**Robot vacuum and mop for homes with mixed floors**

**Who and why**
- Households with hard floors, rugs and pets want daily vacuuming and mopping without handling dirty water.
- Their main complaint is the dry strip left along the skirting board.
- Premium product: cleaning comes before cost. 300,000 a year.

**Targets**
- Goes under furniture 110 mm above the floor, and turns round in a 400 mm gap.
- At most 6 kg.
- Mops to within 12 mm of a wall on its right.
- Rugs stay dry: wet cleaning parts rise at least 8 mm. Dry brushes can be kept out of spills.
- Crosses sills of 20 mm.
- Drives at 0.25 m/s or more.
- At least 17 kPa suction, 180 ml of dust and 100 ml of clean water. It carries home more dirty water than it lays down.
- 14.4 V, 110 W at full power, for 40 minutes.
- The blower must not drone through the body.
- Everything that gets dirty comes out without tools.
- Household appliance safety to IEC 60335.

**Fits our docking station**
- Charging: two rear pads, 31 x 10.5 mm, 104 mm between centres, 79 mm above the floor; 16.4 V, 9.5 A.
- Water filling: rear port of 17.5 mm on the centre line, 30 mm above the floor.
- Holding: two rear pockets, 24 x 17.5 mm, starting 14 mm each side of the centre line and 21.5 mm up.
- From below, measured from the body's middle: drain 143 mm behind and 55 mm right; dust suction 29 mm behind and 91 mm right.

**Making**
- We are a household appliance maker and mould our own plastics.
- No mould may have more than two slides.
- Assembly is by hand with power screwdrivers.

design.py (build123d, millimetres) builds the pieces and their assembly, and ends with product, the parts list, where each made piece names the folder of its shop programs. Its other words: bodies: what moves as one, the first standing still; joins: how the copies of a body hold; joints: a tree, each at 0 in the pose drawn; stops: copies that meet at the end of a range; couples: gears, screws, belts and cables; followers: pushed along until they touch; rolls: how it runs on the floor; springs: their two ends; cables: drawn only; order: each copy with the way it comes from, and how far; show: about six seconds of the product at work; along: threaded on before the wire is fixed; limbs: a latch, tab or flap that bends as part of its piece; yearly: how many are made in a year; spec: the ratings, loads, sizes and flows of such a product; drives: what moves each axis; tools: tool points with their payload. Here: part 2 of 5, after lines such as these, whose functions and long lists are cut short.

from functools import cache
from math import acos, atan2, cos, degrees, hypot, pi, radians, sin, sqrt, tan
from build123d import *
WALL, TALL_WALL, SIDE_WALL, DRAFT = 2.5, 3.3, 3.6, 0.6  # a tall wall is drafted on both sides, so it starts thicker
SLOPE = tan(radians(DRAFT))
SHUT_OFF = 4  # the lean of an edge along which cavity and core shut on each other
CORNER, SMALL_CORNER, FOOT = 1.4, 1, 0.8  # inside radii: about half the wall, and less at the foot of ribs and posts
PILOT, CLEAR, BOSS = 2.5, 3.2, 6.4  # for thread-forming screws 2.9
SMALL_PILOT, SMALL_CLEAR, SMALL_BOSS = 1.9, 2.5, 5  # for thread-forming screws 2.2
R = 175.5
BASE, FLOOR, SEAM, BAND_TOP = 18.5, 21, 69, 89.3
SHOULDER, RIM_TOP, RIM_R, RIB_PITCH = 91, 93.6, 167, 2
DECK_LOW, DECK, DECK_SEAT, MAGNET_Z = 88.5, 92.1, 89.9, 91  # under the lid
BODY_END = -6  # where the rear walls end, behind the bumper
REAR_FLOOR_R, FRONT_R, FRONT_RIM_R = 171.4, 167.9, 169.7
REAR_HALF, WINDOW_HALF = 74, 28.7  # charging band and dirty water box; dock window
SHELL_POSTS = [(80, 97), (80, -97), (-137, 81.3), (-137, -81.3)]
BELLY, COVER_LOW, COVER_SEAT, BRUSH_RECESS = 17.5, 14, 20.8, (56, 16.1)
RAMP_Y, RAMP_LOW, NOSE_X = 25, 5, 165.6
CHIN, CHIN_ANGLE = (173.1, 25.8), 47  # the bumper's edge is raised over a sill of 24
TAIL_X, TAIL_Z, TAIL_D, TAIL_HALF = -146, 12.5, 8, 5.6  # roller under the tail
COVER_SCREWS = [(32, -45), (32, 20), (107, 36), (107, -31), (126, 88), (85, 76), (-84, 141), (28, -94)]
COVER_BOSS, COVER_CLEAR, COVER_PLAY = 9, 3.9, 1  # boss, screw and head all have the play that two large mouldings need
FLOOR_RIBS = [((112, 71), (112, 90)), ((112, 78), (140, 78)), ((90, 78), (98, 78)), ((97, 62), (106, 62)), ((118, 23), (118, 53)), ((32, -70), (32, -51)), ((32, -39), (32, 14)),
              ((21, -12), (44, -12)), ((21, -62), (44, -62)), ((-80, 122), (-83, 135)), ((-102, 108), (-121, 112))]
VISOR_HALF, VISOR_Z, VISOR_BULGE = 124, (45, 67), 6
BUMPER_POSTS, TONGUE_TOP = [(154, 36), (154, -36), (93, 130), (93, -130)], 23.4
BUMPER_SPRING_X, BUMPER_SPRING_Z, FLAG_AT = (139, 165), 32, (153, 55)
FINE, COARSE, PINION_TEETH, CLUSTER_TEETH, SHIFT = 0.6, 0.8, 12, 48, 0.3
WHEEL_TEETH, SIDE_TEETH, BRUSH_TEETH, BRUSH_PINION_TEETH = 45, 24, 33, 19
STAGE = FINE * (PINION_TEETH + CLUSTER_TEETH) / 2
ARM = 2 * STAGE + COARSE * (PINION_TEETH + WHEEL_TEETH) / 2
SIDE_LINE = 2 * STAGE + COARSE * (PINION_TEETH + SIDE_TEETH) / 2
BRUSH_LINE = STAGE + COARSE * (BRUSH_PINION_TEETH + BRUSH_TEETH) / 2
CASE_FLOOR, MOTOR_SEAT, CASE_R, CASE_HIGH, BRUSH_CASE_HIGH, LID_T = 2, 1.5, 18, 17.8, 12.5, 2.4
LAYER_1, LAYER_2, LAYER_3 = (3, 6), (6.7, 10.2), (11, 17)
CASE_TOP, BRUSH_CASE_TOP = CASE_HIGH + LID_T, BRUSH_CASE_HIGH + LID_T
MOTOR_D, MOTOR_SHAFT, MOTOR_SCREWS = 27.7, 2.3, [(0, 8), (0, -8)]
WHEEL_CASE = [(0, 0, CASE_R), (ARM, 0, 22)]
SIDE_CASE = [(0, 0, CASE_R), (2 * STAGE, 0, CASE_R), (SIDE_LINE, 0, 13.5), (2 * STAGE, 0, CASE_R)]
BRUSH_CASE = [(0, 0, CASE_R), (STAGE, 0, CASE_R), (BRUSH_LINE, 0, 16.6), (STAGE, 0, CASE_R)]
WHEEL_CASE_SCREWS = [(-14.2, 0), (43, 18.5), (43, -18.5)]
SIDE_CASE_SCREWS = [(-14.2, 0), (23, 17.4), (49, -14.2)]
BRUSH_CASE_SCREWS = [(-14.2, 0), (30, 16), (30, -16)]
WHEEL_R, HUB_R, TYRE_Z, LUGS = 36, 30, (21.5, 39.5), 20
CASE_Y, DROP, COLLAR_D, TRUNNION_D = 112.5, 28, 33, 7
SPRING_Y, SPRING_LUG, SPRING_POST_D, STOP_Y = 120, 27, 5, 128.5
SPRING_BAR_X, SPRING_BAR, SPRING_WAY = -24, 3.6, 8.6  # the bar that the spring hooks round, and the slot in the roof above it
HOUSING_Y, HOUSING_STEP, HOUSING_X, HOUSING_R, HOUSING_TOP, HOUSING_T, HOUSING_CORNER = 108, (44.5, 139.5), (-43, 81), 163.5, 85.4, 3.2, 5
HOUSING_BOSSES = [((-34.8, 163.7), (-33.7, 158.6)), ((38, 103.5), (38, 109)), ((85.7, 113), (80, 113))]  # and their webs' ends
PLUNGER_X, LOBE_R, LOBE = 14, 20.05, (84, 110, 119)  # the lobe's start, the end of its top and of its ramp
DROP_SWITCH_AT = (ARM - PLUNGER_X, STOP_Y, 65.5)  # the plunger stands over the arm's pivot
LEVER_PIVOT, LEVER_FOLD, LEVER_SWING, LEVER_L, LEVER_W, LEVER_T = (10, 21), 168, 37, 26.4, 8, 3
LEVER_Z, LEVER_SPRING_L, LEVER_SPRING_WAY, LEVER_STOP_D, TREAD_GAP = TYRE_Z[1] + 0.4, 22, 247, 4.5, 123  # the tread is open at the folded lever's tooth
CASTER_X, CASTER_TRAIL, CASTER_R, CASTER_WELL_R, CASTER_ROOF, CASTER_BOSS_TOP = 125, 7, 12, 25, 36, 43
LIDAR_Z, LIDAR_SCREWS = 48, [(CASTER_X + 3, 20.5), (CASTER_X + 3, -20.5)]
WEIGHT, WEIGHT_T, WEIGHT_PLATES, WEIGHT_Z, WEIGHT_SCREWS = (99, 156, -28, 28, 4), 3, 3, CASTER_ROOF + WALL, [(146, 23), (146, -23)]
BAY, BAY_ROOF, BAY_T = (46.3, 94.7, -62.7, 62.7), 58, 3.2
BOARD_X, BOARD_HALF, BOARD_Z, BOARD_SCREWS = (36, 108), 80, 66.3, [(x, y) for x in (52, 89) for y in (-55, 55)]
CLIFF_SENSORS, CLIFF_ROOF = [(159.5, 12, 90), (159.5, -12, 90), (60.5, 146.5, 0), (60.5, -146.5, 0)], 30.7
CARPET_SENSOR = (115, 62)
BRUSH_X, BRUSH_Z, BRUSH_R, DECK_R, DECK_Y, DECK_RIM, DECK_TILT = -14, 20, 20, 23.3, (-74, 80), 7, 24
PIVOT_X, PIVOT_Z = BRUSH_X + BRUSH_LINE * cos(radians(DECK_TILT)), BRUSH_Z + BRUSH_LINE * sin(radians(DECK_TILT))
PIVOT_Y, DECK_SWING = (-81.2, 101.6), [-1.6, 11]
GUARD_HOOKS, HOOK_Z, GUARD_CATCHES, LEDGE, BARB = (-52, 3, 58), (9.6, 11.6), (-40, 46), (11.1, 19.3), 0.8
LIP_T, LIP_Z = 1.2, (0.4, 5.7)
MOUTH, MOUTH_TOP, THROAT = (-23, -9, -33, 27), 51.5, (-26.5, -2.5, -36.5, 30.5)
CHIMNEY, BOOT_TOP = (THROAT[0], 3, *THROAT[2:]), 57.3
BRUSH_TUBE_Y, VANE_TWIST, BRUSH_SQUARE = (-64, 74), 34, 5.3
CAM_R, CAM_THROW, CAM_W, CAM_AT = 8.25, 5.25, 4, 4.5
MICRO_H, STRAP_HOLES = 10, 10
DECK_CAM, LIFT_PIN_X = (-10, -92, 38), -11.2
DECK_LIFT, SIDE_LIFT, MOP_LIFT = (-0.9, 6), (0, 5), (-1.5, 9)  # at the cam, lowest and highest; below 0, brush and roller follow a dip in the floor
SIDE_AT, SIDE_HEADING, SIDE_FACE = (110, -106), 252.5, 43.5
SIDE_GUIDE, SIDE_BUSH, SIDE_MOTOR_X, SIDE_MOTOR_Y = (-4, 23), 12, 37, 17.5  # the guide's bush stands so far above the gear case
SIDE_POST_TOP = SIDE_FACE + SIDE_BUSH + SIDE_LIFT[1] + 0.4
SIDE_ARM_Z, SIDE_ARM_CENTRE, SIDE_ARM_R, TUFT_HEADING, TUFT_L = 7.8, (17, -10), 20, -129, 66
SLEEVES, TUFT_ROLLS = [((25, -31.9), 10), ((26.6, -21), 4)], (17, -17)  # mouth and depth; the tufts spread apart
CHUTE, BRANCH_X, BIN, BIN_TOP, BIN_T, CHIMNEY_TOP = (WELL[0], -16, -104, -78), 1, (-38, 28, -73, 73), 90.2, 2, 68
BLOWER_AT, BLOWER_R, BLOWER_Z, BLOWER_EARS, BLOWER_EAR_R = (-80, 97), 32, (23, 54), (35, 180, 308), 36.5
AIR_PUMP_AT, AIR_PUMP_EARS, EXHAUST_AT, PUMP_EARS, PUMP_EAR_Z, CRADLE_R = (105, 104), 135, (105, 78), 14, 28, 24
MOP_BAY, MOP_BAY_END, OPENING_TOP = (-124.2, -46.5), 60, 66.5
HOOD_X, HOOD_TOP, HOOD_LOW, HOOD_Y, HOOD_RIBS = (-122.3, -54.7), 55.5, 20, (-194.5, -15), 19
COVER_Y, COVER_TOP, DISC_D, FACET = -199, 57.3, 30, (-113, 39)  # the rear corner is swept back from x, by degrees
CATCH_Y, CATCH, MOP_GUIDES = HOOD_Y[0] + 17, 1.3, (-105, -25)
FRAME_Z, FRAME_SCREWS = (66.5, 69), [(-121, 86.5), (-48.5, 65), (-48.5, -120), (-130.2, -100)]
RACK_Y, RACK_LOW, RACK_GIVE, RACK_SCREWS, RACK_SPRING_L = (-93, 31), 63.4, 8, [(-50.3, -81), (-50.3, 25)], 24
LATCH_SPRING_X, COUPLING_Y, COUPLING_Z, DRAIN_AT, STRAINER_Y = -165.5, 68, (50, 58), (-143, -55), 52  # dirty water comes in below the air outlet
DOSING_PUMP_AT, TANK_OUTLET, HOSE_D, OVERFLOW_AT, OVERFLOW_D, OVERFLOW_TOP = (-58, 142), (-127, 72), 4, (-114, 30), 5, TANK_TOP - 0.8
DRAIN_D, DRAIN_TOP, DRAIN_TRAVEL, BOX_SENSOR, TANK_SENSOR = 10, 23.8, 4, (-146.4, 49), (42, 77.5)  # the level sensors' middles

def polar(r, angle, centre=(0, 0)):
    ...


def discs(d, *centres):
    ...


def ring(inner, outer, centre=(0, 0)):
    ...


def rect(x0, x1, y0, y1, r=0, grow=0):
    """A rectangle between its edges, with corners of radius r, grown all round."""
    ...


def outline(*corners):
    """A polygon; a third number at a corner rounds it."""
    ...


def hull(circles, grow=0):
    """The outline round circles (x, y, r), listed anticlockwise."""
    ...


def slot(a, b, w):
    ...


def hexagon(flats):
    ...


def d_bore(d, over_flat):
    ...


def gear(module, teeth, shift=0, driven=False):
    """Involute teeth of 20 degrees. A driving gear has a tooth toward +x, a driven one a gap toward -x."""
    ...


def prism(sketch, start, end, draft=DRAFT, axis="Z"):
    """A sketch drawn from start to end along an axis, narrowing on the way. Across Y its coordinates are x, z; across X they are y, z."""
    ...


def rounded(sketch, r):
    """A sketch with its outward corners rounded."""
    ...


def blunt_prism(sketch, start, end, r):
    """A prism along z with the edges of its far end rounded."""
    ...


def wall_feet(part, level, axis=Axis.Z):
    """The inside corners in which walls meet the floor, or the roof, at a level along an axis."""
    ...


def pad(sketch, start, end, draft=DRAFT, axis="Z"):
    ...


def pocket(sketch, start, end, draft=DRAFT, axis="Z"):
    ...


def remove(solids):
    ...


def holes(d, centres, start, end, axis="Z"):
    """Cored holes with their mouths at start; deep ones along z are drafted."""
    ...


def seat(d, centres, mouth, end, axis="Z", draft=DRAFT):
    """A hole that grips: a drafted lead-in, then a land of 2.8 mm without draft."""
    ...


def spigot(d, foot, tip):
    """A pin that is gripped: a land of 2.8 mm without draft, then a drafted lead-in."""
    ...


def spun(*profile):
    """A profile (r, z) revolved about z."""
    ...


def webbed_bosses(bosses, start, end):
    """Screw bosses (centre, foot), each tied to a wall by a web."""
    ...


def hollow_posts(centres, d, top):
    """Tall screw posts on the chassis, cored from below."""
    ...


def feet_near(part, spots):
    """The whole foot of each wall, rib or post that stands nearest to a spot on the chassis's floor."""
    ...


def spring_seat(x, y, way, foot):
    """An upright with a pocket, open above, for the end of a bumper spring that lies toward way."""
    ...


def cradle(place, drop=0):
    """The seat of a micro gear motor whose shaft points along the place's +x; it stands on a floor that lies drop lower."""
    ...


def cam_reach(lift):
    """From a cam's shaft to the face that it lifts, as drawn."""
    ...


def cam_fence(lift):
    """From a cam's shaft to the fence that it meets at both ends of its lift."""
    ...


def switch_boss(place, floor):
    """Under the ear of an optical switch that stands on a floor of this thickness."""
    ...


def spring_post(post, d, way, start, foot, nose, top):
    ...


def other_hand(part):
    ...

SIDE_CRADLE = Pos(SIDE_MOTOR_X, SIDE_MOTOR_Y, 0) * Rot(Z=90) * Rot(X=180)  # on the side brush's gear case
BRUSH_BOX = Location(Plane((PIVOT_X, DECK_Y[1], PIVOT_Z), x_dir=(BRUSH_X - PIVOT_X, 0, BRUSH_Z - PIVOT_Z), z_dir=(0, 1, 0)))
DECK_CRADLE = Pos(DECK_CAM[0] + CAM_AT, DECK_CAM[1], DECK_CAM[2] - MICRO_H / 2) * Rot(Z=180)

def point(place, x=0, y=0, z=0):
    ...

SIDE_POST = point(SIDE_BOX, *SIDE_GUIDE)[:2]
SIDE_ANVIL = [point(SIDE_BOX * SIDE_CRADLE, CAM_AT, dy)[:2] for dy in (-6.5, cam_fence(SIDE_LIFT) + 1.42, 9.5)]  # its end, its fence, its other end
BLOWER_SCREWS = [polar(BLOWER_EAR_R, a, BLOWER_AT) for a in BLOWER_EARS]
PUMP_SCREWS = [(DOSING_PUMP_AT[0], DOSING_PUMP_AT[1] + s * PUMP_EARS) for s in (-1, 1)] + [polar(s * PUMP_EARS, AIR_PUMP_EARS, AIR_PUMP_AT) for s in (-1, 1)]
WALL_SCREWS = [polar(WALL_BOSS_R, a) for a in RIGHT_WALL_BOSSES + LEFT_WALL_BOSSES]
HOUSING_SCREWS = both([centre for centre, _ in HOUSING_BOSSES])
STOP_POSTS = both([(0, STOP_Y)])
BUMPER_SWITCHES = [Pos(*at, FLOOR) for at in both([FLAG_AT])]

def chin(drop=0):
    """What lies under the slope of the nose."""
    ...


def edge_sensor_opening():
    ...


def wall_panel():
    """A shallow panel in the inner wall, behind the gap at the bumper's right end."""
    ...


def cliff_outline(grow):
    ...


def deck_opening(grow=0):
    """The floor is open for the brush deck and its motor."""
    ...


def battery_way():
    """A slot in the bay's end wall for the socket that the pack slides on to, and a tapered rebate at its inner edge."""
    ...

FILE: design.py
def make_chassis():
    x0, x1 = MOP_BAY
    rear = discs(2 * REAR_FLOOR_R) & rect(-R, BODY_END, -R, R)
    inside = discs(2 * REAR_FLOOR_R - 1)
    bays = rect(x0, x1, -2 * R, MOP_BAY_END, CORNER) + rect(-2 * R, x0 - 3.3, -REAR_HALF - 0.3, REAR_HALF + 0.3, SMALL_CORNER)
    with BuildPart() as chassis:
        # floor, open for the mop, the dirty water box, the brush deck and the wheels
        floor = discs(2 * FRONT_R) + rear - rect(NOSE_X, R, -R, R) - bays
        floor -= deck_opening()
        for s in (1, -1):
            floor -= outline((-24, s * 111.5), (74, s * 111.5), (74, s * 135.5), (43.5, s * 135.5), (43.5, s * 153.2), (37, s * 157.2), (-33, s * 157.2), (-38, s * 153.2), (-38, s * 132), (-24, s * 132))
        pad(floor - rect(*CHUTE, 1, -2.8) + discs(8.4, *FRAME_SCREWS[1:3]), BELLY, FLOOR, 0)
        pad((discs(2 * FRONT_R) & rect(-R, x0 - 0.5, -REAR_HALF - 3, REAR_HALF + 3)) - discs(14, DRAIN_AT), COVER_LOW + 1, BASE, 0)  # sill under the box
        fillet(wall_feet(chassis.part, BASE), FOOT)
        # the tail roller's cheeks; it carries the tail on a high sill
        pocket(rect(TAIL_X - 5, TAIL_X + 5, -TAIL_HALF - 0.3, TAIL_HALF + 0.3), COVER_LOW + 1, BASE)
        pad(Sketch([rect(TAIL_X - 3.4, TAIL_X + 3.4, s * (TAIL_HALF + 0.3), s * 10.5, 0.8) for s in (1, -1)]), COVER_LOW + 1, TAIL_Z - 2.2)
        pocket(discs(1.96, (TAIL_X, TAIL_Z)) + outline((TAIL_X - 0.98, TAIL_Z), (TAIL_X + 0.98, TAIL_Z), (TAIL_X + 1.02, TAIL_Z - 3), (TAIL_X - 1.02, TAIL_Z - 3)), -9.2, 9.2, 0, "Y")
        # walls round the mop and the box
        walls = rect(x0 - 3.3, x1 + 2.7, -R, MOP_BAY_END + 2.7) + rect(-R, x0 - 0.5, -REAR_HALF - 3.2, REAR_HALF + 3.2) - bays
        walls -= rect(x0 - 5, x0, MOP_BAY_END + 2.7, REAR_HALF + 0.3)  # for the box's coupling
        walls += [rect(x - 4.8, x + 4.8, y, y * (REAR_HALF + 2) / abs(y)) for x, y in SHELL_POSTS[2:]] + [rect(x, x0 - 2, y - 3.6, y + 3.6) for x, y in FRAME_SCREWS[3:]]  # webs of the posts
        walls += [rect(x - 4.4, x + 4.4, MOP_BAY_END + 1, y) for x, y in FRAME_SCREWS[1:2]]
        pad(walls & inside, FLOOR, FRAME_Z[0])
        fillet(wall_feet(chassis.part, FLOOR).sort_by(SortBy.LENGTH)[-2:], FOOT)
        guides = ((x0 - 1, HOOD_X[0] - 0.9), (HOOD_X[1] + 0.3, x1 + 1))  # ribs that take the roller's drag
        *ribs, rack_rib = [rect(a, b, y - 1.5, y + 1.5) for a, b in guides for y in MOP_GUIDES]
        pad(Sketch(ribs), BELLY, 45)
        pad(rack_rib, BELLY, RACK_LOW - 0.1)  # it also carries the rack half way between its screws
        pocket(rect(x1 - 2, x1 + 5, RACK_Y[0] - 2, RACK_Y[1] + RACK_GIVE + 2), FRAME_Z[0] + 1, RACK_LOW - 0.3)  # room for the rack
        pocket(rect(BOX_SENSOR[0] - 4.3, BOX_SENSOR[0] + 4.3, REAR_HALF - 1, REAR_HALF + 4), FRAME_Z[0] + 1, BOX_SENSOR[1] - 8)  # seat of the dirty water box's level sensor
        # inner walls behind the bumper's ends
        pad(ring(FRONT_R - TALL_WALL, FRONT_R) & Sketch([rect(BODY_END - 2, 80, s * 100, s * R) for s in (1, -1)]), FLOOR, SHOULDER - 0.6)
        pad((ring(FRONT_R - TALL_WALL, FRONT_R) & Sketch([rect(100, R, 62, 118), rect(100, R, -88, -62)])) + rect(NOSE_X - TALL_WALL, NOSE_X, -RAMP_Y - 2, RAMP_Y + 2), FLOOR, VISOR_Z[0] - 1)  # below the lidar's beam
        fillet([edge for edge in wall_feet(chassis.part, FLOOR).filter_by(GeomType.CIRCLE) if abs(edge.radius - FRONT_R + TALL_WALL) < 0.01], SMALL_CORNER)
        for y in (-RAMP_Y, RAMP_Y):  # ramps that lift the nose on to a sill
            add(prism(rect(NOSE_X - 1, CHIN[0], y - 1.5, y + 1.5), BELLY, CHIN[1] - 0.5)[0].cut(*prism(chin(0.7), y - 2, y + 2, 0, "Y")))
        remove(edge_sensor_opening() + wall_panel())
        # housings that open downward: battery, caster, drop and carpet sensors
        pad(ring(CRADLE_R, CRADLE_R + 2.2, BLOWER_AT), FLOOR, FLOOR + 6.5)
        fillet(wall_feet(chassis.part, FLOOR).sort_by_distance((*BLOWER_AT, FLOOR))[:2], FOOT)
        pad(Sketch() + [slot(a, b, 2.6) for a, b in FLOOR_RIBS], FLOOR, FLOOR + 10)
        add(blunt_prism(rect(*BAY, 2 + BAY_T, BAY_T), FLOOR, BAY_ROOF + BAY_T, CORNER + 1))
        remove(blunt_prism(rect(*BAY, 2), BELLY, BAY_ROOF, CORNER))
        for solid in battery_way():
            remove(solid)
        pad(discs(2 * CASTER_WELL_R, (CASTER_X, 0)), FLOOR, CASTER_ROOF + WALL)
        remove(blunt_prism(discs(2 * CASTER_WELL_R - 4.6, (CASTER_X, 0)), BELLY, CASTER_ROOF, CORNER))
        pad(discs(9, (CASTER_X, 0)), CASTER_ROOF + WALL, CASTER_BOSS_TOP)
        holes(4.35, [(CASTER_X, 0)], CASTER_ROOF, CASTER_BOSS_TOP)
        pad(cliff_outline(2) + discs(20.4, CARPET_SENSOR), FLOOR, CLIFF_ROOF + 2)
        pocket(cliff_outline(0.3) + discs(16.6, CARPET_SENSOR), BELLY, CLIFF_ROOF)
        pocket(cliff_outline(-1.4) + discs(10, CARPET_SENSOR), CLIFF_ROOF, CLIFF_ROOF + 2, 0)  # their plugs pass through
        # saddles of the wheel arms and the brush deck
        for s in (1, -1):
            for d, y in ((COLLAR_D, HOUSING_Y), (TRUNNION_D, HOUSING_STEP[1] - WALL)):
                pad(rect(ARM - d / 2 - 2, ARM + d / 2 + 2, s * y, s * (y + WALL)), FLOOR, WHEEL_R)
                holes(d + 0.3, [(ARM, WHEEL_R)], s * (y - 3), s * (y + 3.6), "Y")
        for y in PIVOT_Y:
            ends, top = [(PIVOT_X + dx, y) for dx in (-STRAP_HOLES, STRAP_HOLES)], PIVOT_Z + TRUNNION_D / 2 + 0.15
            pad(slot(*ends, 3.2) + discs(SMALL_BOSS + 0.6, *ends), FLOOR, top)
            pocket(hull([(PIVOT_X, PIVOT_Z, TRUNNION_D / 2 + 0.1), (PIVOT_X, top + 5, TRUNNION_D / 2 + 0.25)]), y - 2, y + 2, 0, "Y")
            holes(SMALL_PILOT, ends, top, top - 12)
        cradle(DECK_CRADLE, DECK_CAM[2] - MICRO_H / 2 - FLOOR)
        holes(4, [point(DECK_CRADLE, -4.5, y)[:2] for y in (-STRAP_HOLES, STRAP_HOLES)], BELLY, DECK_CAM[2] - MICRO_H / 2 - 2)
        x, y, z = DECK_CAM
        pad(rect(x - 1.7, x + 1.7, y + cam_fence(DECK_LIFT) - 0.15, DECK_Y[0] - 4.5), FLOOR, z + 4.2)  # the deck cam's fence
        # side brush: sleeve, guide post, and the anvil and fence of its cam
        pad(discs(16, SIDE_AT), FLOOR, FLOOR + 2, 0)
        holes(11.5, [SIDE_AT], BELLY, FLOOR + 2)
        hollow_posts([SIDE_POST], 8, SIDE_POST_TOP)
        anvil = SIDE_FACE + MICRO_H / 2 - cam_reach(SIDE_LIFT)
        pad(slot(*SIDE_ANVIL[::2], 3.7), FLOOR, anvil)
        pad(slot(*SIDE_ANVIL[1:], 3), anvil, anvil + CAM_R + SIDE_LIFT[1] + 1.5)
        # posts and bosses
        hollow_posts(SHELL_POSTS, 11, DECK_LOW)
        hollow_posts(FRAME_SCREWS, 8.4, FRAME_Z[0])
        hollow_posts(WEIGHT_SCREWS, 8.4, WEIGHT_Z)
        hollow_posts(COVER_SCREWS, COVER_BOSS + COVER_PLAY + 4, COVER_SEAT + 11.2)
        fillet(feet_near(chassis.part, [FLOOR_RIBS[0][0], (BAY[0] - 6, -35), SIDE_POST, SIDE_ANVIL[0], FRAME_SCREWS[0], *SHELL_POSTS[:2], *COVER_SCREWS[2:5], *[(PIVOT_X, y) for y in PIVOT_Y]]), FOOT)
        for centres, foot, top, low in ((BOARD_SCREWS, BAY_ROOF + BAY_T, BOARD_Z, BAY_ROOF + 1.2), (LIDAR_SCREWS, CASTER_ROOF + WALL, LIDAR_Z, CASTER_ROOF + 2),
                                        (BLOWER_SCREWS + PUMP_SCREWS, FLOOR, PUMP_EAR_Z, BELLY), (BUMPER_POSTS, FLOOR, TONGUE_TOP + 0.3, BELLY)):
            pad(discs(BOSS, *centres), foot, top)
            holes(PILOT, centres, top, low)
        for side in (1, -1):
            spring_seat(BUMPER_SPRING_X[0], side * BUMPER_POSTS[0][1], 1, FLOOR)
        for place in BUMPER_SWITCHES:
            switch_boss(place, FLOOR - BELLY)
        holes(CLEAR, WALL_SCREWS + HOUSING_SCREWS, BELLY, FLOOR)
        holes(HOSE_D + 0.4, [EXHAUST_AT], BELLY, FLOOR)
    return chassis.part


def make_tail_roller():
    with BuildPart() as roller:
        add(spun((1.1, 0), (1.17, -TAIL_HALF), (TAIL_D / 2 - 0.3, -TAIL_HALF), (TAIL_D / 2, 0), (TAIL_D / 2 - 0.3, TAIL_HALF), (1.17, TAIL_HALF)))
    return roller.part


def make_bottom_cover():
    """The belly: it closes the battery bay and the sensors' pockets."""
    nose = FRONT_R - 8
    ramp = outline((nose, COVER_LOW + 1), (nose, COVER_LOW), (CASTER_X + 5, RAMP_LOW, 10), (CASTER_X - 7, RAMP_LOW, 10), (CASTER_X - 25, COVER_LOW), (CASTER_X - 25, COVER_LOW + 1))
    with BuildPart() as cover:
        plate = discs(2 * FRONT_R - 2) & (rect(MOP_BAY[1], NOSE_X, -R, R) + rect(MOP_BAY[0], 0, MOP_BAY_END, R))
        plate -= [deck_opening(0.5), rect(MOP_BAY[1], CHUTE[1], -R, MOP_BAY_END), rect(MOP_BAY[1], 0, -78, MOP_BAY_END)]
        plate -= [outline((-41, s * HOUSING_Y), (76, s * HOUSING_Y), (76, s * 138), (45, s * 138), (45, s * R), (-41, s * R)) for s in (1, -1)]
        pad(plate - discs(2 * CASTER_WELL_R - 4, (CASTER_X, 0)) - discs(24, SIDE_AT), BELLY, COVER_LOW)
        # a bevel and two ramps take over from the chassis's, and lift the caster on to the sill
        remove(spun((nose, COVER_LOW), (FRONT_R, COVER_LOW), (FRONT_R, BELLY - 0.7)))
        for y in (-RAMP_Y, RAMP_Y):
            add(prism(ramp, y - 2, y + 2, 0, "Y")[0].intersect(prism(rect(0, nose - 2.5, y - 1.5, y + 1.5), COVER_LOW + 1, 0)[0]))
        holes(2 * BRUSH_RECESS[0], [SIDE_AT], COVER_LOW, BRUSH_RECESS[1])
        pocket(cliff_outline(-1.2) + discs(13, CARPET_SENSOR), COVER_LOW, BELLY)
        holes(7, HOUSING_SCREWS + WALL_SCREWS + BUMPER_POSTS + [EXHAUST_AT], COVER_LOW, BELLY)
        pad(discs(COVER_BOSS, *COVER_SCREWS), BELLY, COVER_SEAT + 2.2)
        holes(5.6 + COVER_PLAY, COVER_SCREWS, COVER_LOW, COVER_SEAT)
        holes(COVER_CLEAR, COVER_SCREWS, COVER_SEAT, COVER_SEAT + 2.2)
    return cover.part


# ---------------------------------------------------------------- gears and gearboxes

def toothed(module, teeth, layer, driven):
    pad(gear(module, teeth, -SHIFT if driven else SHIFT, driven), *layer, 0)


def make_motor_pinion():
    with BuildPart() as pinion:
        toothed(FINE, PINION_TEETH, (LAYER_1[0] - 0.4, LAYER_1[1] + 0.4), False)
        pocket(discs(MOTOR_SHAFT - 0.06), 0, 8, 0)
    return pinion.part


def cluster(layer, module, teeth, top):
    """A wheel with the next stage's pinion on it."""
    with BuildPart() as gears:
        toothed(FINE, CLUSTER_TEETH, layer, True)
        toothed(module, teeth, (layer[1], top), False)
        pocket(ring(max(7.6, module * (teeth / 2 + 2)), 11.7), layer[1], layer[1] - 1.2, 0)  # thinner web
        if teeth > PINION_TEETH:
            pocket(ring(2.8, 5), top, layer[0] + 2)
        holes(2.4, [(0, 0)], layer[0], top)
    return gears.part


def make_first_gear():
    return cluster(LAYER_1, FINE, PINION_TEETH, LAYER_2[1] + 0.3)


def make_second_gear():
    return cluster(LAYER_2, COARSE, PINION_TEETH, LAYER_3[1] + 0.2)


def make_brush_cluster():
    return cluster(LAYER_1, COARSE, BRUSH_PINION_TEETH, BRUSH_CASE_HIGH - 0.5)


def make_wheel_gear():
    """The last wheel, in one with the axle: a journal behind, a bearing seat and a hexagon in front."""
    with BuildPart() as axle:
        toothed(COARSE, WHEEL_TEETH, LAYER_3, True)
        pocket(ring(5.6, 14.4), LAYER_3[0], LAYER_3[0] + 1.6)
        pocket(ring(5.6, 14.4), LAYER_3[1], LAYER_3[1] - 1.6)
        pad(discs(7.9), LAYER_3[0], 4)
        pad(discs(11.2), LAYER_3[1], CASE_TOP)
        spigot(10.02, CASE_TOP, CASE_TOP + 4.8)
        pad(hexagon(8), CASE_TOP + 4.8, 34.3)
        holes(4.6, [(0, 0)], 4, CASE_TOP + 3)
        holes(PILOT, [(0, 0)], 34.3, CASE_TOP + 3)
    return axle.part


def make_side_gear():
    """The last wheel, in one with the side brush's spindle."""
    with BuildPart() as spindle:
        toothed(COARSE, SIDE_TEETH, (LAYER_3[0], LAYER_3[1] + 0.5), True)
        pocket(ring(3.4, 6.3), LAYER_3[0], LAYER_3[1] - 2.5)
        pad(discs(6.9), LAYER_3[1] + 0.5, 32.3)
        pad(hexagon(5), 32.3, 36.7)
        holes(2.8, [(0, 0)], LAYER_3[0], 28)
        holes(SMALL_PILOT, [(0, 0)], 36.7, 28)
    return spindle.part


def make_brush_gear():
    """The last wheel, with the socket for the main brush."""
    low, top = LAYER_2[0], BRUSH_CASE_HIGH - 0.6
    with BuildPart() as socket:
        toothed(COARSE, BRUSH_TEETH, (low, top), True)
        pocket(ring(5.2, 9.6), top, low + 2.6, 0)
        pad(discs(10.4), low, 0)
        pad(discs(5.9), top, BRUSH_CASE_TOP - 0.1, 0)
        pocket(rect(0, 0, 0, 0, 0.3, BRUSH_SQUARE / 2 + 0.18), 0, 7.5)
        holes(3, [(0, 0)], BRUSH_CASE_TOP, 7.5)
    return socket.part


def gear_case(shape, screws, high, stages, plate=()):
    """Floor and wall, the motor's seat, screw bosses and the sockets of the gears' pins."""
    pad(hull(shape), 0, high)
    remove(blunt_prism(hull(shape, -1.85), high, CASE_FLOOR, SMALL_CORNER))
    pad(discs(SMALL_BOSS, *screws), 0, high)
    for ear in plate:
        pad(ear, 0, CASE_FLOOR)
    holes(SMALL_PILOT, screws, high, high - 6.5)
    holes(10.1, [(0, 0)], 0, CASE_FLOOR)
    holes(2.8, MOTOR_SCREWS, 0, CASE_FLOOR)
    pocket(slot(*MOTOR_SCREWS, 5.4), CASE_FLOOR, MOTOR_SEAT, 0)
    for k, layer in enumerate(stages, 1):
        pad(discs(5, (k * STAGE, 0)), CASE_FLOOR, layer[0] - 0.2)
        seat(1.98, [(k * STAGE, 0)], max(layer[0], 4), 1)


def gear_cover(shape, screws, high, gear_tops):
    """A plate with the other sockets of the pins."""
    pad(hull(shape) + discs(SMALL_BOSS + 1, *screws), high, high + LID_T)
    holes(SMALL_CLEAR, screws, high, high + LID_T)
    for k, top in enumerate(gear_tops, 1):
        pad(discs(5, (k * STAGE, 0)), high, top + 0.2)
        pocket(discs(2.05, (k * STAGE, 0)), top, high + 1.3, 0)


THREE_STAGE_TOPS = (LAYER_2[1] + 0.3, LAYER_3[1] + 0.2)


# ---------------------------------------------------------------- drive wheels

ARM_POST = ((0, SPRING_LUG), SPRING_POST_D, 180, -1, SPRING_Y - CASE_Y + 1)


def make_left_arm():
    """The gear case is the suspension arm; its collar round the motor is one trunnion. Its lobe lets the wheel switch go at 25 of the 28 degrees of drop."""
    start, end, ramp = LOBE
    *post, nose = ARM_POST
    lobe = discs(2 * LOBE_R) & outline(polar(CASE_R - 1, start), polar(LOBE_R + 2, start), polar(LOBE_R + 2, end - 8), polar(LOBE_R, end), polar(CASE_R - 0.2, ramp + 1), polar(CASE_R - 1, ramp))
    with BuildPart() as arm:
        gear_case(WHEEL_CASE, WHEEL_CASE_SCREWS, CASE_HIGH, (LAYER_1, LAYER_2), [hull([(0, 14, 5), (0, SPRING_LUG, 5), (-1, SPRING_LUG, 5), (-1, 14, 5)])])
        pad(lobe, 0, CASE_HIGH)
        pad(discs(2 * CASE_R) - discs(COLLAR_D - 2), 0, -0.7, 0)  # thrust shoulder
        add(prism(discs(COLLAR_D), 0, -6)[0].cut(*blunt_prism(discs(MOTOR_D + 0.93), -6, 0, SMALL_CORNER)))
        pad(discs(11.6, (ARM, 0)), CASE_FLOOR, LAYER_3[0] - 0.4)
        fillet(wall_feet(arm.part, CASE_FLOOR).sort_by_distance((ARM, 0, CASE_FLOOR))[0], SMALL_CORNER)
        holes(8.2, [(ARM, 0)], LAYER_3[0] - 0.4, CASE_FLOOR)
        spring_post(*post, CASE_FLOOR, nose, nose + 2)
    return arm.part


def make_right_arm():
    return other_hand(make_left_arm())


def make_arm_cover():
    with BuildPart() as cover:
        gear_cover(WHEEL_CASE, WHEEL_CASE_SCREWS, CASE_HIGH, THREE_STAGE_TOPS)
        pad(discs(23, (ARM, 0)), CASE_TOP, CASE_TOP + 4.8)
        seat(18.96, [(ARM, 0)], CASE_TOP + 4.8, CASE_TOP)  # seat of bearing 6800
        holes(16, [(ARM, 0)], CASE_HIGH, CASE_TOP)
        pad(discs(TRUNNION_D + 3), CASE_TOP, HOUSING_STEP[1] - HOUSING_T - CASE_Y - 0.4)  # thrust shoulder
        pad(discs(TRUNNION_D), CASE_TOP, 28)
        holes(3, [(0, 0)], 28, CASE_TOP)
    return cover.part


def lever_point(along, across, angle=LEVER_FOLD):
    return polar(across, angle + 90, polar(along, angle, LEVER_PIVOT))


LEVER_HOOK = lever_point(7, LEVER_W / 2 + 0.3)
LEVER_ANCHOR = polar(LEVER_SPRING_L, LEVER_SPRING_WAY, LEVER_HOOK)
HUB_POST = (polar(1, LEVER_SPRING_WAY, LEVER_ANCHOR), 2, LEVER_SPRING_WAY, TYRE_Z[1] - WALL, LEVER_Z + 2)


def make_left_hub():
    low, top = TYRE_Z
    beside = (LEVER_W + LEVER_STOP_D) / 2
    stops = discs(LEVER_STOP_D, lever_point(13, beside), lever_point(-6.5, beside, LEVER_FOLD - LEVER_SWING))
    with BuildPart() as hub:
        pad(discs(2 * HUB_R), top, low + 0.5)
        pocket(discs(2 * HUB_R - 4.4), low + 0.5, top - WALL)
        pad(discs(12.8), top - WALL, CASE_TOP + 5)
        fillet(wall_feet(hub.part, top - WALL), CORNER)
        pocket(hexagon(8.2), CASE_TOP + 5, 34.5)
        holes(6.4, [(0, 0)], top, top - WALL)
        holes(CLEAR, [(0, 0)], 34.5, top - WALL)
        pad(discs(9.6, LEVER_PIVOT), top - WALL, top - 7)
        holes(6.3, [LEVER_PIVOT], top, top - 7)
        pad(stops, top, LEVER_Z + LEVER_T)  # the lever's two stops
        spring_post(*HUB_POST[:4], top, HUB_POST[4], LEVER_Z + LEVER_T)
    return hub.part


def make_right_hub():
    return other_hand(make_left_hub())


def make_tyre():
    """Two rows of lugs, half a pitch apart. One lug is left out: there a sill's edge meets the lever's tooth, and drags the lever out."""
    low, top = TYRE_Z
    lug = outline((WHEEL_R - 3.5, -3.9), (WHEEL_R - 0.1, -2.7), (WHEEL_R - 0.1, 2.7), (WHEEL_R - 3.5, 3.9))
    with BuildPart() as tyre:
        pad(ring(HUB_R - 0.3, WHEEL_R - 2.7), low, top, 0)
        for row, end in enumerate((low, top)):
            pad(Sketch([Rot(Z=(k + (1 - row) / 2) * 360 / LUGS) * lug for k in range(row, LUGS)]), (low + top) / 2, end, 0)
    return tyre.part


def lever_outline():
    return hull([(-7, 0, LEVER_W / 2), (14, 0, LEVER_W / 2)]) + hull([(14, 0, LEVER_W / 2 - 1.5), (LEVER_L, 0, LEVER_W / 2 - 1.5)])


def make_climbing_lever():
    with BuildPart() as lever:
        pad(lever_outline(), 0, LEVER_T, 0)
        pad(discs(6), 0, -7.7)
        holes(SMALL_PILOT, [(0, 0)], -7.7, 1)
        holes(1.6, [(7, 2), (7, -2)], 0, LEVER_T)  # for the spring's hook, on either hand
    return lever.part


def make_lever_teeth():
    teeth = [outline(polar(3.2, a - 30, (LEVER_L, 0)), polar(5, a - 7, (LEVER_L, 0)), polar(5, a + 7, (LEVER_L, 0)), polar(3.2, a + 30, (LEVER_L, 0))) for a in (-100, -50, 0, 50, 100)]
    with BuildPart() as tread:
        pad((slot((14, 0), (LEVER_L, 0), LEVER_W - 0.2) & rect(18.5, 40, -9, 9)) + teeth - lever_outline(), 0, LEVER_T, 0)
    return tread.part

def housing_outline(grow=0):
    (x0, x1), (xs, ys) = HOUSING_X, HOUSING_STEP
    plan = outline((x0 - grow, HOUSING_Y - grow), (x1 + grow, HOUSING_Y - grow), (x1 + grow, ys + grow), (xs + grow, ys + grow, SMALL_CORNER - grow), (xs + grow, R), (x0 - grow, R))
    return rounded(plan & discs(2 * (HOUSING_R + grow)), HOUSING_CORNER + grow)


def trunnion_notches():
    """Slots in a wheel housing's walls: the chassis's saddles rise into them, and their arches close the bearings."""
    notches = []
    for d, face, out in ((COLLAR_D, HOUSING_Y, -1), (TRUNNION_D, HOUSING_STEP[1], 1)):
        half, slope, top = d / 2 + 2.2, tan(radians(SHUT_OFF)), WHEEL_R + d
        lean, back = (WHEEL_R - BASE) * slope, face - out * (HOUSING_T + 1)
        shape = outline((ARM - half - lean, BASE), (ARM + half + lean, BASE), (ARM + half, WHEEL_R), (ARM - half, WHEEL_R)) + discs(d + 0.3, (ARM, WHEEL_R))
        section = outline((back, BASE), (face + out * (top - BASE) * slope, BASE), (face, top), (back, top))  # the core's flank leans too
        notches += prism(shape, face - 6, face + 6, 0, "Y")[0].intersect(prism(section, 0, 2 * ARM, 0, "X")[0])
    return notches


def roof_ways():
    """A notch for the wheel switch's lead, and the slot through which the spring is hooked on."""
    x0, half = HOUSING_X[0] + HOUSING_T + 0.6, SPRING_WAY / 2
    top, shelf = HOUSING_TOP + 1, WHEEL_R + SPRING_LUG + SPRING_BAR / 2
    over_shelf = prism(rect(x0, SPRING_BAR_X, SPRING_Y - half, SPRING_Y + half), shelf, top, -SHUT_OFF)[0].intersect(prism(rect(x0 - 0.3, 0, HOUSING_Y, R), top, shelf)[0])[0]
    way = prism(rect(SPRING_BAR_X, ARM + 6, SPRING_Y - half, SPRING_Y + half, 0, 0.3), top, HOUSING_TOP - HOUSING_T)[0]
    return prism(rect(ARM - 11, ARM + 1, HOUSING_Y - 1, HOUSING_Y + 5, 1), top, HOUSING_TOP - 9, SHUT_OFF) + [over_shelf.fuse(way).solid()]


def make_left_housing():
    roof, stop = HOUSING_TOP - HOUSING_T, WHEEL_R + WHEEL_CASE[1][2]
    lug = polar(SPRING_LUG, 90 + DROP, (ARM, WHEEL_R))
    with BuildPart() as housing:
        add(blunt_prism(housing_outline(), FLOOR, HOUSING_TOP, CORNER + HOUSING_T - 1))
        remove(blunt_prism(housing_outline(-HOUSING_T), FLOOR, roof, SMALL_CORNER))
        remove(trunnion_notches())
        webbed_bosses(HOUSING_BOSSES, FLOOR, FLOOR + 8)
        shelf = rect(HOUSING_X[0] + 2, SPRING_BAR_X, SPRING_Y - SPRING_WAY / 2, SPRING_Y + SPRING_WAY / 2)
        eye = rect(SPRING_BAR_X - SPRING_BAR - 5, SPRING_BAR_X - SPRING_BAR, SPRING_Y - 1.5, SPRING_Y + 1.5, 0.5)
        pad(shelf - eye, WHEEL_R + SPRING_LUG + SPRING_BAR / 2, WHEEL_R + SPRING_LUG - SPRING_BAR / 2)
        pad(discs(7.6, STOP_POSTS[0]), roof, stop - 0.1)  # upper stop of the arm, relieved over its cover
        pocket(rect(-5, 5, CASE_Y + CASE_HIGH - 0.3, STOP_Y + 5), stop - 0.1, stop + 0.5, 0)
        pad(discs(7.6, STOP_POSTS[0]), HOUSING_TOP, DECK_LOW)
        holes(3.8, STOP_POSTS[:1], stop - 0.1, DECK_LOW - 9)
        holes(PILOT, STOP_POSTS[:1], DECK_LOW, DECK_LOW - 10)
        pad(rect(lug[0] - 7.4, lug[0] - 4.8, HOUSING_Y + 1.5, CASE_Y + 3), roof, lug[1] - 1.3)  # lower stop
        pad(discs(SMALL_BOSS + 0.6, DROP_SWITCH_AT[:2]), roof, DROP_SWITCH_AT[2])
        holes(2.6, [DROP_SWITCH_AT[:2]], HOUSING_TOP, DROP_SWITCH_AT[2] + 7)
        holes(SMALL_PILOT, [DROP_SWITCH_AT[:2]], DROP_SWITCH_AT[2], DROP_SWITCH_AT[2] + 8)
        remove(roof_ways())
    return housing.part


def make_right_housing():
    return other_hand(make_left_housing())


# ---------------------------------------------------------------- caster

CASTER_HALF, CASTER_RIM, CASTER_PLATE = 9, 8.4, 26  # the rim is narrower than the hub, so that its gate stays clear of the fork


def make_caster_fork():
    with BuildPart() as fork:
        add(blunt_prism(discs(42), CASTER_PLATE, CASTER_PLATE + WALL, 2))
        pad(ring(19.6, 21), CASTER_PLATE, 15.5)
        pad(discs(9), CASTER_PLATE + WALL, CASTER_ROOF)
        for s in (1, -1):
            pad(rect(-CASTER_TRAIL - 5, -CASTER_TRAIL + 5, s * (CASTER_HALF + 0.2), s * (CASTER_HALF + 3.2), 1), CASTER_PLATE, CASTER_R - 4.5)
        fillet(wall_feet(fork.part, CASTER_PLATE) + wall_feet(fork.part, CASTER_PLATE + WALL), SMALL_CORNER)
        seat(3.94, [(0, 0)], CASTER_PLATE, CASTER_ROOF)
        remove(caster_axle_core(1) + caster_axle_core(-1))
    return fork.part


def caster_axle_core(side):
    return prism(discs(2.94, (-CASTER_TRAIL, CASTER_R)), side * (CASTER_HALF - 0.5), side * 15, 0, "Y")


def make_caster_wheel():
    with BuildPart() as wheel:
        add(spun((1.6, 0), (1.7, -CASTER_HALF), (3.8, -CASTER_HALF), (4, -1.2), (8.6, -1.2), (8.8, -CASTER_RIM), (CASTER_R - 1.4, -CASTER_RIM), (CASTER_R - 0.3, -4), (CASTER_R, 0),
                 (CASTER_R - 0.3, 4), (CASTER_R - 1.4, CASTER_RIM), (8.8, CASTER_RIM), (8.6, 1.2), (4, 1.2), (3.8, CASTER_HALF), (1.7, CASTER_HALF)))
    return wheel.part


STEM_D, STEM_HEAD, STEM_L, STEM_GROOVE = 4, (7, 1.3), 19.5, (CASTER_BOSS_TOP + 0.2 - CASTER_PLATE, 0.65, 3.2)


def make_caster_stem():
    (head, high), (z, wide, d) = STEM_HEAD, STEM_GROOVE
    with BuildPart() as stem:
        add(spun((0, -high), (head / 2, -high), (head / 2, 0), (STEM_D / 2, 0), (STEM_D / 2, STEM_L - 0.3), (STEM_D / 2 - 0.3, STEM_L), (0, STEM_L)))
        pocket(ring(d / 2, STEM_D), z, z + wide, 0)  # for E-clip DIN 6799 3.2
    return stem.part


WEIGHT_HOLES = [(10, [(CASTER_X, 0)]), (BOSS + 0.4, LIDAR_SCREWS), (3.6, WEIGHT_SCREWS)]


def make_balance_weight():
    """One plate of the stack over the caster, located by the lidar's posts. It balances the water in the tail while the mop is lifted."""
    with BuildPart() as plate:
        pad(rect(*WEIGHT), 0, WEIGHT_T, 0)
        for d, centres in WEIGHT_HOLES:
            holes(d, centres, 0, WEIGHT_T)
    return plate.part


# ---------------------------------------------------------------- lifts

def make_lift_cam():
    with BuildPart() as cam:
        pad(discs(2 * CAM_R, (0, -CAM_THROW)), -CAM_W / 2, CAM_W / 2, 0)
        pocket(d_bore(2.96, 2.46), -CAM_W, CAM_W, 0)
        holes(6, [(0, -7.5)], -CAM_W / 2, CAM_W / 2)
    return cam.part


STRAP, STRAP_T = (2 * STRAP_HOLES + 7, 8.4, 1.5), 1


def make_strap():
    with BuildPart() as strap:
        pad(rect(-STRAP[0] / 2, STRAP[0] / 2, -STRAP[1] / 2, STRAP[1] / 2, STRAP[2]), 0, STRAP_T, 0)
        holes(SMALL_CLEAR, [(-STRAP_HOLES, 0), (STRAP_HOLES, 0)], 0, STRAP_T)
    return strap.part


# ---------------------------------------------------------------- main brush

def deck_outline(grow=0, low=DECK_RIM):
    """The deck's section: an arch round the brush on two leaning legs."""
    return hull([(BRUSH_X, BRUSH_Z, DECK_R), (BRUSH_X, BRUSH_Z - 40, DECK_R + 0.5)], grow) & rect(-R, R, low, R)


def hook_windows():
    return prism(Sketch([rect(y - 4.3, y + 4.3, HOOK_Z[0] - 0.1, HOOK_Z[1] + 1) for y in GUARD_HOOKS]), BRUSH_X - DECK_R - 1, BRUSH_X - DECK_R + 2.2, 0, "X")


def make_brush_deck():
    with BuildPart() as deck:
        pad(deck_outline(), *DECK_Y, 0, "Y")
        pad(rect(*MOUTH, 4, 2), BRUSH_Z + 14, MOUTH_TOP)
        fillet(deck.faces().filter_by(GeomType.CYLINDER).sort_by(SortBy.AREA)[-1].inner_wires()[0].edges(), SMALL_CORNER)
        pad(Sketch([rect(BRUSH_X + DECK_R - 1, LEDGE[0], y - 5, y + 5) for y in GUARD_CATCHES]), DECK_RIM, LEDGE[1])  # for the guard's catches
        pocket(deck_outline(-2.1, 0), *DECK_Y, 0, "Y")
        pocket(rect(*MOUTH, 2), BRUSH_Z + 10, MOUTH_TOP)
        remove(hook_windows())
    return deck.part


DECK_INSIDE = (BRUSH_X - DECK_R + 2.2, BRUSH_X + DECK_R - 2.2)


def lip_outline():
    """Behind the brush and past both its ends."""
    x0, x1, (y0, y1) = BRUSH_X - 19, BRUSH_X + 16, DECK_Y
    return (rect(x0, R, y0 + 2.4, y1 - 1.4, 2.4) - rect(x0, R, y0 + 2.4, y1 - 1.4, 1.2, -LIP_T)) & rect(x0, x1, y0, y1)


def catch_taper(y):
    """A catch narrows toward its tip, and so does the blade beside it."""
    return prism(rect(0, 20, y - 4.7, y + 4.7), DECK_RIM - WALL, 30, SHUT_OFF)[0]


def guard_cores():
    """The steel that comes through the sole to form the undersides of the hooks and the catches."""
    low, x = DECK_RIM - WALL, LEDGE[0] + 0.1
    top = LEDGE[1] + BARB - 0.1
    under_barb = outline((x - 1.8 - (top - low) * tan(radians(SHUT_OFF)), low), (x + 0.17, low), (x, top - BARB), (x - BARB, top), (x - 1.8, top))
    return prism(Sketch([rect(BRUSH_X - DECK_R - 1, DECK_INSIDE[0] + 0.1, y - 4.3, y + 4.3) for y in GUARD_HOOKS]), low, HOOK_Z[0]) \
        + [prism(under_barb, y - 5, y + 5, 0, "Y")[0].intersect(catch_taper(y))[0] for y in GUARD_CATCHES]


def make_brush_guard():
    """The sole under the brush. It hooks into the deck behind and clips on in front, where a finger pulls it off with 20 N."""
    x0, x1, (y0, y1), (back, front), low = BRUSH_X - DECK_R, BRUSH_X + DECK_R + 6, DECK_Y, DECK_INSIDE, DECK_RIM - WALL
    comb = [outline((BRUSH_X + 18.7, y - 1.6), (BRUSH_X + 16, y - 0.5), (BRUSH_X + 16, y + 0.5), (BRUSH_X + 18.7, y + 1.6)) for y in range(y0 + 14, y1 - 10, 9)]
    x, z = LEDGE[0] + 0.1, LEDGE[1] - 0.1
    catch = outline((x, DECK_RIM), (x + 1.8, DECK_RIM), (x + 1.4, z + 3.2), (x + 0.4, z + 3.2), (x - BARB, z + BARB + 0.4), (x - BARB, z + BARB), (x, z))
    with BuildPart() as guard:
        pad(rect(x0, x1, y0, y1, 2) - rect(BRUSH_X - 16.5, BRUSH_X + 18.5, y0 + 6, y1 - 4, 3) + comb, low, DECK_RIM, 0)
        pocket(outline((x1 - 4, low), (x1, low), (x1, DECK_RIM - 0.8)), y0, y1, 0, "Y")  # rides over a rug's edge
        pad(rect(back, back + 2, y0 + 8, y1 - 4) + rect(front - 1.8, front, y0 + 8, y1 - 4), DECK_RIM, HOOK_Z[0])  # ribs inside the deck's legs
        pad(Sketch([rect(x0 + 0.2, back + 1.9, y - 4, y + 4) for y in GUARD_HOOKS]), *HOOK_Z)
        for y in GUARD_CATCHES:
            add(prism(catch, y - 5, y + 5, 0, "Y")[0].intersect(catch_taper(y)))
        remove(guard_cores())
        pocket(lip_outline(), low, LIP_Z[1], 0)
    return guard.part


def make_guard_lip():
    """It closes the mouth to the floor, so that the air comes from in front."""
    with BuildPart() as lip:
        pad(lip_outline(), *LIP_Z, 0)
    return lip.part


def deck_rib():
    """The arc by which an end plate is located in the deck."""
    return ring(DECK_R - 3.3, DECK_R - 2.2, (BRUSH_X, BRUSH_Z)) & rect(-R, R, BRUSH_Z - 6, R)


def pivot_shoulder():
    """Bears on the side of the saddle, under its strap."""
    return discs(TRUNNION_D + 3, (PIVOT_X, PIVOT_Z)) & rect(-R, R, 0, PIVOT_Z + 2.4)


def block_outline(grow=0):
    """The bearing block: an arch whose foot stands on the guard."""
    return hull([(BRUSH_X, BRUSH_Z, 7.6), (BRUSH_X, BRUSH_Z - 40, 9)], grow) & rect(-R, R, DECK_RIM, R)


def make_bearing_block():
    """It stays on the brush, which swings out from below once the guard is off."""
    y, axle = DECK_Y[0], (BRUSH_X, BRUSH_Z)
    with BuildPart() as block:
        pad(block_outline(), y + 7.2, y + 0.3, DRAFT, "Y")
        seat(10.96, [axle], y + 0.3, y + 6, "Y", 3)  # seat of bearing 685
        holes(8.6, [axle], y + 6, y + 7.2, "Y")
        pocket(rect(BRUSH_X - 5.5, BRUSH_X + 5.5, DECK_RIM + 2, BRUSH_Z - 7.6, 1), y + 0.3, y + 5, DRAFT, "Y")
    return block.part


def make_deck_end():
    y, pin = DECK_Y[0], (LIFT_PIN_X, DECK_CAM[2] + cam_reach(DECK_LIFT) + 2.45)
    with BuildPart() as end:
        pad(deck_outline() + hull([(BRUSH_X, BRUSH_Z + 5, 14), (PIVOT_X, PIVOT_Z, 7), (*pin, 3.3)]), y, y - WALL, 0, "Y")
        pad(block_outline(2.2) - block_outline(0.15), y, y + 5.8, DRAFT, "Y")  # saddle of the bearing block
        fillet(wall_feet(end.part, y, Axis.Y).filter_by(lambda edge: edge.length > 3), FOOT)
        pad(deck_rib(), y, y + 2, 0, "Y")
        pad(pivot_shoulder(), y - WALL, PIVOT_Y[0] + 1.9, 1.5, "Y")
        pad(discs(TRUNNION_D, (PIVOT_X, PIVOT_Z)), y - WALL, PIVOT_Y[0] - 2.5, DRAFT, "Y")
        pocket(discs(3.6, (PIVOT_X, PIVOT_Z)), y, PIVOT_Y[0] - 0.5, DRAFT, "Y")
        pad(discs(5.3, pin), y - WALL, DECK_CAM[1] - 8, DRAFT, "Y")  # rests on the lift cam
        fillet(wall_feet(end.part, y - WALL, Axis.Y), 0.6)
        pocket(discs(2.2, pin), y, DECK_CAM[1], DRAFT, "Y")
    return end.part


def make_brush_case():
    with BuildPart() as case:
        add([BRUSH_BOX.inverse() * s for s in prism(deck_outline(), DECK_Y[1], DECK_Y[1] + CASE_FLOOR, 0, "Y") + prism(deck_rib(), DECK_Y[1], DECK_Y[1] - 2, 0, "Y")])
        gear_case(BRUSH_CASE, BRUSH_CASE_SCREWS, BRUSH_CASE_HIGH, (LAYER_1,))
        pad(discs(14, (BRUSH_LINE, 0)), CASE_FLOOR, LAYER_1[0] - 0.3, 0)
        holes(10.7, [(BRUSH_LINE, 0)], 0, LAYER_1[0])
    return case.part


def make_brush_cover():
    with BuildPart() as cover:
        gear_cover(BRUSH_CASE, BRUSH_CASE_SCREWS, BRUSH_CASE_HIGH, (BRUSH_CASE_HIGH - 0.5,))
        holes(6.2, [(BRUSH_LINE, 0)], BRUSH_CASE_HIGH, BRUSH_CASE_TOP)
        shoulder = PIVOT_Y[1] - DECK_Y[1] - 1.9
        add([BRUSH_BOX.inverse() * s for s in prism(pivot_shoulder(), DECK_Y[1] + BRUSH_CASE_TOP, DECK_Y[1] + shoulder, DRAFT, "Y")])
        pad(discs(TRUNNION_D), BRUSH_CASE_TOP, shoulder + 4.4)
        holes(3.6, [(0, 0)], BRUSH_CASE_HIGH, shoulder + 2.4)
    return cover.part


BRUSH_TUBE_D, BRUSH_TUBE_WALL, BRUSH_L = 16, 1, BRUSH_TUBE_Y[1] - BRUSH_TUBE_Y[0]


def make_brush_tube():
    with BuildPart() as tube:
        pad(ring(BRUSH_TUBE_D / 2 - BRUSH_TUBE_WALL, BRUSH_TUBE_D / 2), 0, BRUSH_L, 0)
    return tube.part


def make_brush_vanes():
    """Four rubber vanes in a V that gathers dirt toward the middle."""
    blade = rect(BRUSH_TUBE_D / 2 + 1, BRUSH_R, -0.8, 0.8).face()
    with BuildPart() as vanes:
        pad(ring(BRUSH_TUBE_D / 2 - 0.1, BRUSH_TUBE_D / 2 + 2), 0, BRUSH_L, 0)
        for k in range(4):
            middle = Pos(Z=BRUSH_L / 2) * Rot(Z=90 * k - VANE_TWIST / 2) * blade
            sections = [Pos(Z=BRUSH_L / 2 * f) * Rot(Z=VANE_TWIST * abs(f)) * middle for f in (-0.99, -0.5, 0, 0.5, 0.99)]
            add(Solid.make_loft([s.outer_wire() for s in sections], True))
    return vanes.part


def brush_plug():
    """A plug for the brush tube, with a flange that keeps hair from the bearing."""
    pad(discs(26), 0, 2, 0)
    pad(discs(BRUSH_TUBE_D - 2 * BRUSH_TUBE_WALL - 0.04), 0, -8)
    holes(9.6, [(0, 0)], -8, 0)


def make_brush_drive_end():
    """Its square is tapered, so that the brush can be swung out of the socket."""
    mouth, square = DECK_Y[1] - BRUSH_TUBE_Y[1], rect(0, 0, 0, 0, 0.35, BRUSH_SQUARE / 2)
    with BuildPart() as end:
        brush_plug()
        pad(discs(7.6), 2, mouth - 0.7)
        pad(square, mouth - 0.7, mouth + 2, 0)
        pad(square, mouth + 2, mouth + 3.8, 10)
        holes(2.6, [(0, 0)], 0, mouth + 2)
    return end.part


def make_brush_idle_end():
    with BuildPart() as end:
        brush_plug()
        pad(discs(6.8), 2, 4, 0)
        spigot(5.02, 4, 8.8)
        holes(2.2, [(0, 0)], 0, 7.3)
    return end.part


def make_deck_boot():
    """A sleeve on the deck's neck. Its flared rim seals in the throat of the bin well, and rises into the bin's chimney with the deck."""
    low, knee, (x0, x1, y0, y1) = MOUTH_TOP - 5, MOUTH_TOP + 2, THROAT
    funnel = lambda sleeve, rim: Solid.make_loft([(Pos(Z=z) * section).face().outer_wire() for z, section in ((low, sleeve), (knee, sleeve), (BOOT_TOP, rim))], True)
    with BuildPart() as boot:
        add(funnel(rect(*MOUTH, 4.9, 2.9), rect(*THROAT, 4.2, 0.2)))
        remove(funnel(rect(*MOUTH, 3.4, 1.4), rect(x0, x1 - 0.4, y0, y1, 3, -1.2)))
    return boot.part


# ---------------------------------------------------------------- side brush

def make_side_case():
    with BuildPart() as case:
        ears = [slot(SIDE_GUIDE, (0, 10), 12), rect(SIDE_MOTOR_X - 14.5, SIDE_MOTOR_X + 14.5, -9, SIDE_MOTOR_Y + 1.7, 3)]
        gear_case(SIDE_CASE, SIDE_CASE_SCREWS, CASE_HIGH, (LAYER_1, LAYER_2), ears)
        pad(discs(12, SIDE_GUIDE), CASE_FLOOR, CASE_HIGH)  # a long bush, as the cam lifts well to one side of it
        pad(discs(12, SIDE_GUIDE), 0, -SIDE_BUSH)
        holes(8.3, [SIDE_GUIDE], CASE_HIGH, -SIDE_BUSH)
        cradle(SIDE_CRADLE)
    return case.part


def make_side_cover():
    bush = SIDE_FACE - 11.5
    with BuildPart() as cover:
        gear_cover(SIDE_CASE, SIDE_CASE_SCREWS, CASE_HIGH, THREE_STAGE_TOPS)
        pad(discs(11.2, (SIDE_LINE, 0)), CASE_TOP, bush)
        holes(7.2, [(SIDE_LINE, 0)], CASE_HIGH, bush)
    return cover.part


def along_tuft(mouth):
    """The place of a sleeve's mouth, with z along its tuft and x upward."""
    return Location(Plane((*mouth, SIDE_ARM_Z), x_dir=(0, 0, 1), z_dir=(*polar(1, TUFT_HEADING), 0)))


def tuft_cores():
    return [along_tuft(mouth) * s for mouth, depth in SLEEVES for s in prism(discs(3.4), -depth, 4, 0)]


def make_side_brush():
    """A hub with one curved arm that forks into two sleeves."""
    end = TUFT_HEADING + 90
    with BuildPart() as brush:
        add(spun((0, 3.6), (7.5, 3.6), (10, 6), (10, 11.3), (0, 11.3)))
        with BuildLine(Plane.XY.offset(SIDE_ARM_Z)) as spine:
            arc = CenterArc(SIDE_ARM_CENTRE, SIDE_ARM_R, 135, end - 135)
            PolarLine(arc @ 1, (Vector(*SLEEVES[0][0]) - Vector(*polar(SIDE_ARM_R, end, SIDE_ARM_CENTRE))).length, TUFT_HEADING)
        with BuildSketch(Plane(spine.line @ 0, z_dir=spine.line % 0)):
            Circle(3.1)
        sweep(path=spine.line)
        add([along_tuft(SLEEVES[1][0]) * s for s in prism(discs(5.8), 0, -14.5, 0)])
        pocket(Rot(Z=SIDE_HEADING) * hexagon(5), 11.3, 6.8, 0)  # takes the torque off the screw
        pocket(ring(4.8, 7.8) - Rot(Z=20) * rect(0, 9, -2, 2), 11.3, 6.6, 0)
        holes(SMALL_CLEAR, [(0, 0)], 5.4, 6.8)
        holes(4.8, [(0, 0)], 3.6, 5.4)
        remove(tuft_cores())
    return brush.part


# ---------------------------------------------------------------- mop carriage

def facet(inset=0):
    """What lies inside the end cover's face, whose rear corner is swept back to follow the body."""
    x, angle = FACET
    corner = (x + inset * tan(radians(angle / 2)), COVER_Y + inset)
    return prism(outline((*corner, 12 - inset), (-30, corner[1]), (-30, 0), (-150, 0), (-150, corner[1] + (corner[0] + 150) * tan(radians(angle)))), -20, 80, 0)


def hood_outline(grow=0):
    x0, x1 = HOOD_X[0] - grow, HOOD_X[1] + grow
    lean = (HOOD_TOP + grow - HOOD_LOW) * SLOPE
    return outline((x0, HOOD_LOW), (x1, HOOD_LOW), (x1 - lean, HOOD_TOP + grow, 4.5 + grow), (x0 + lean, HOOD_TOP + grow, 4.5 + grow))
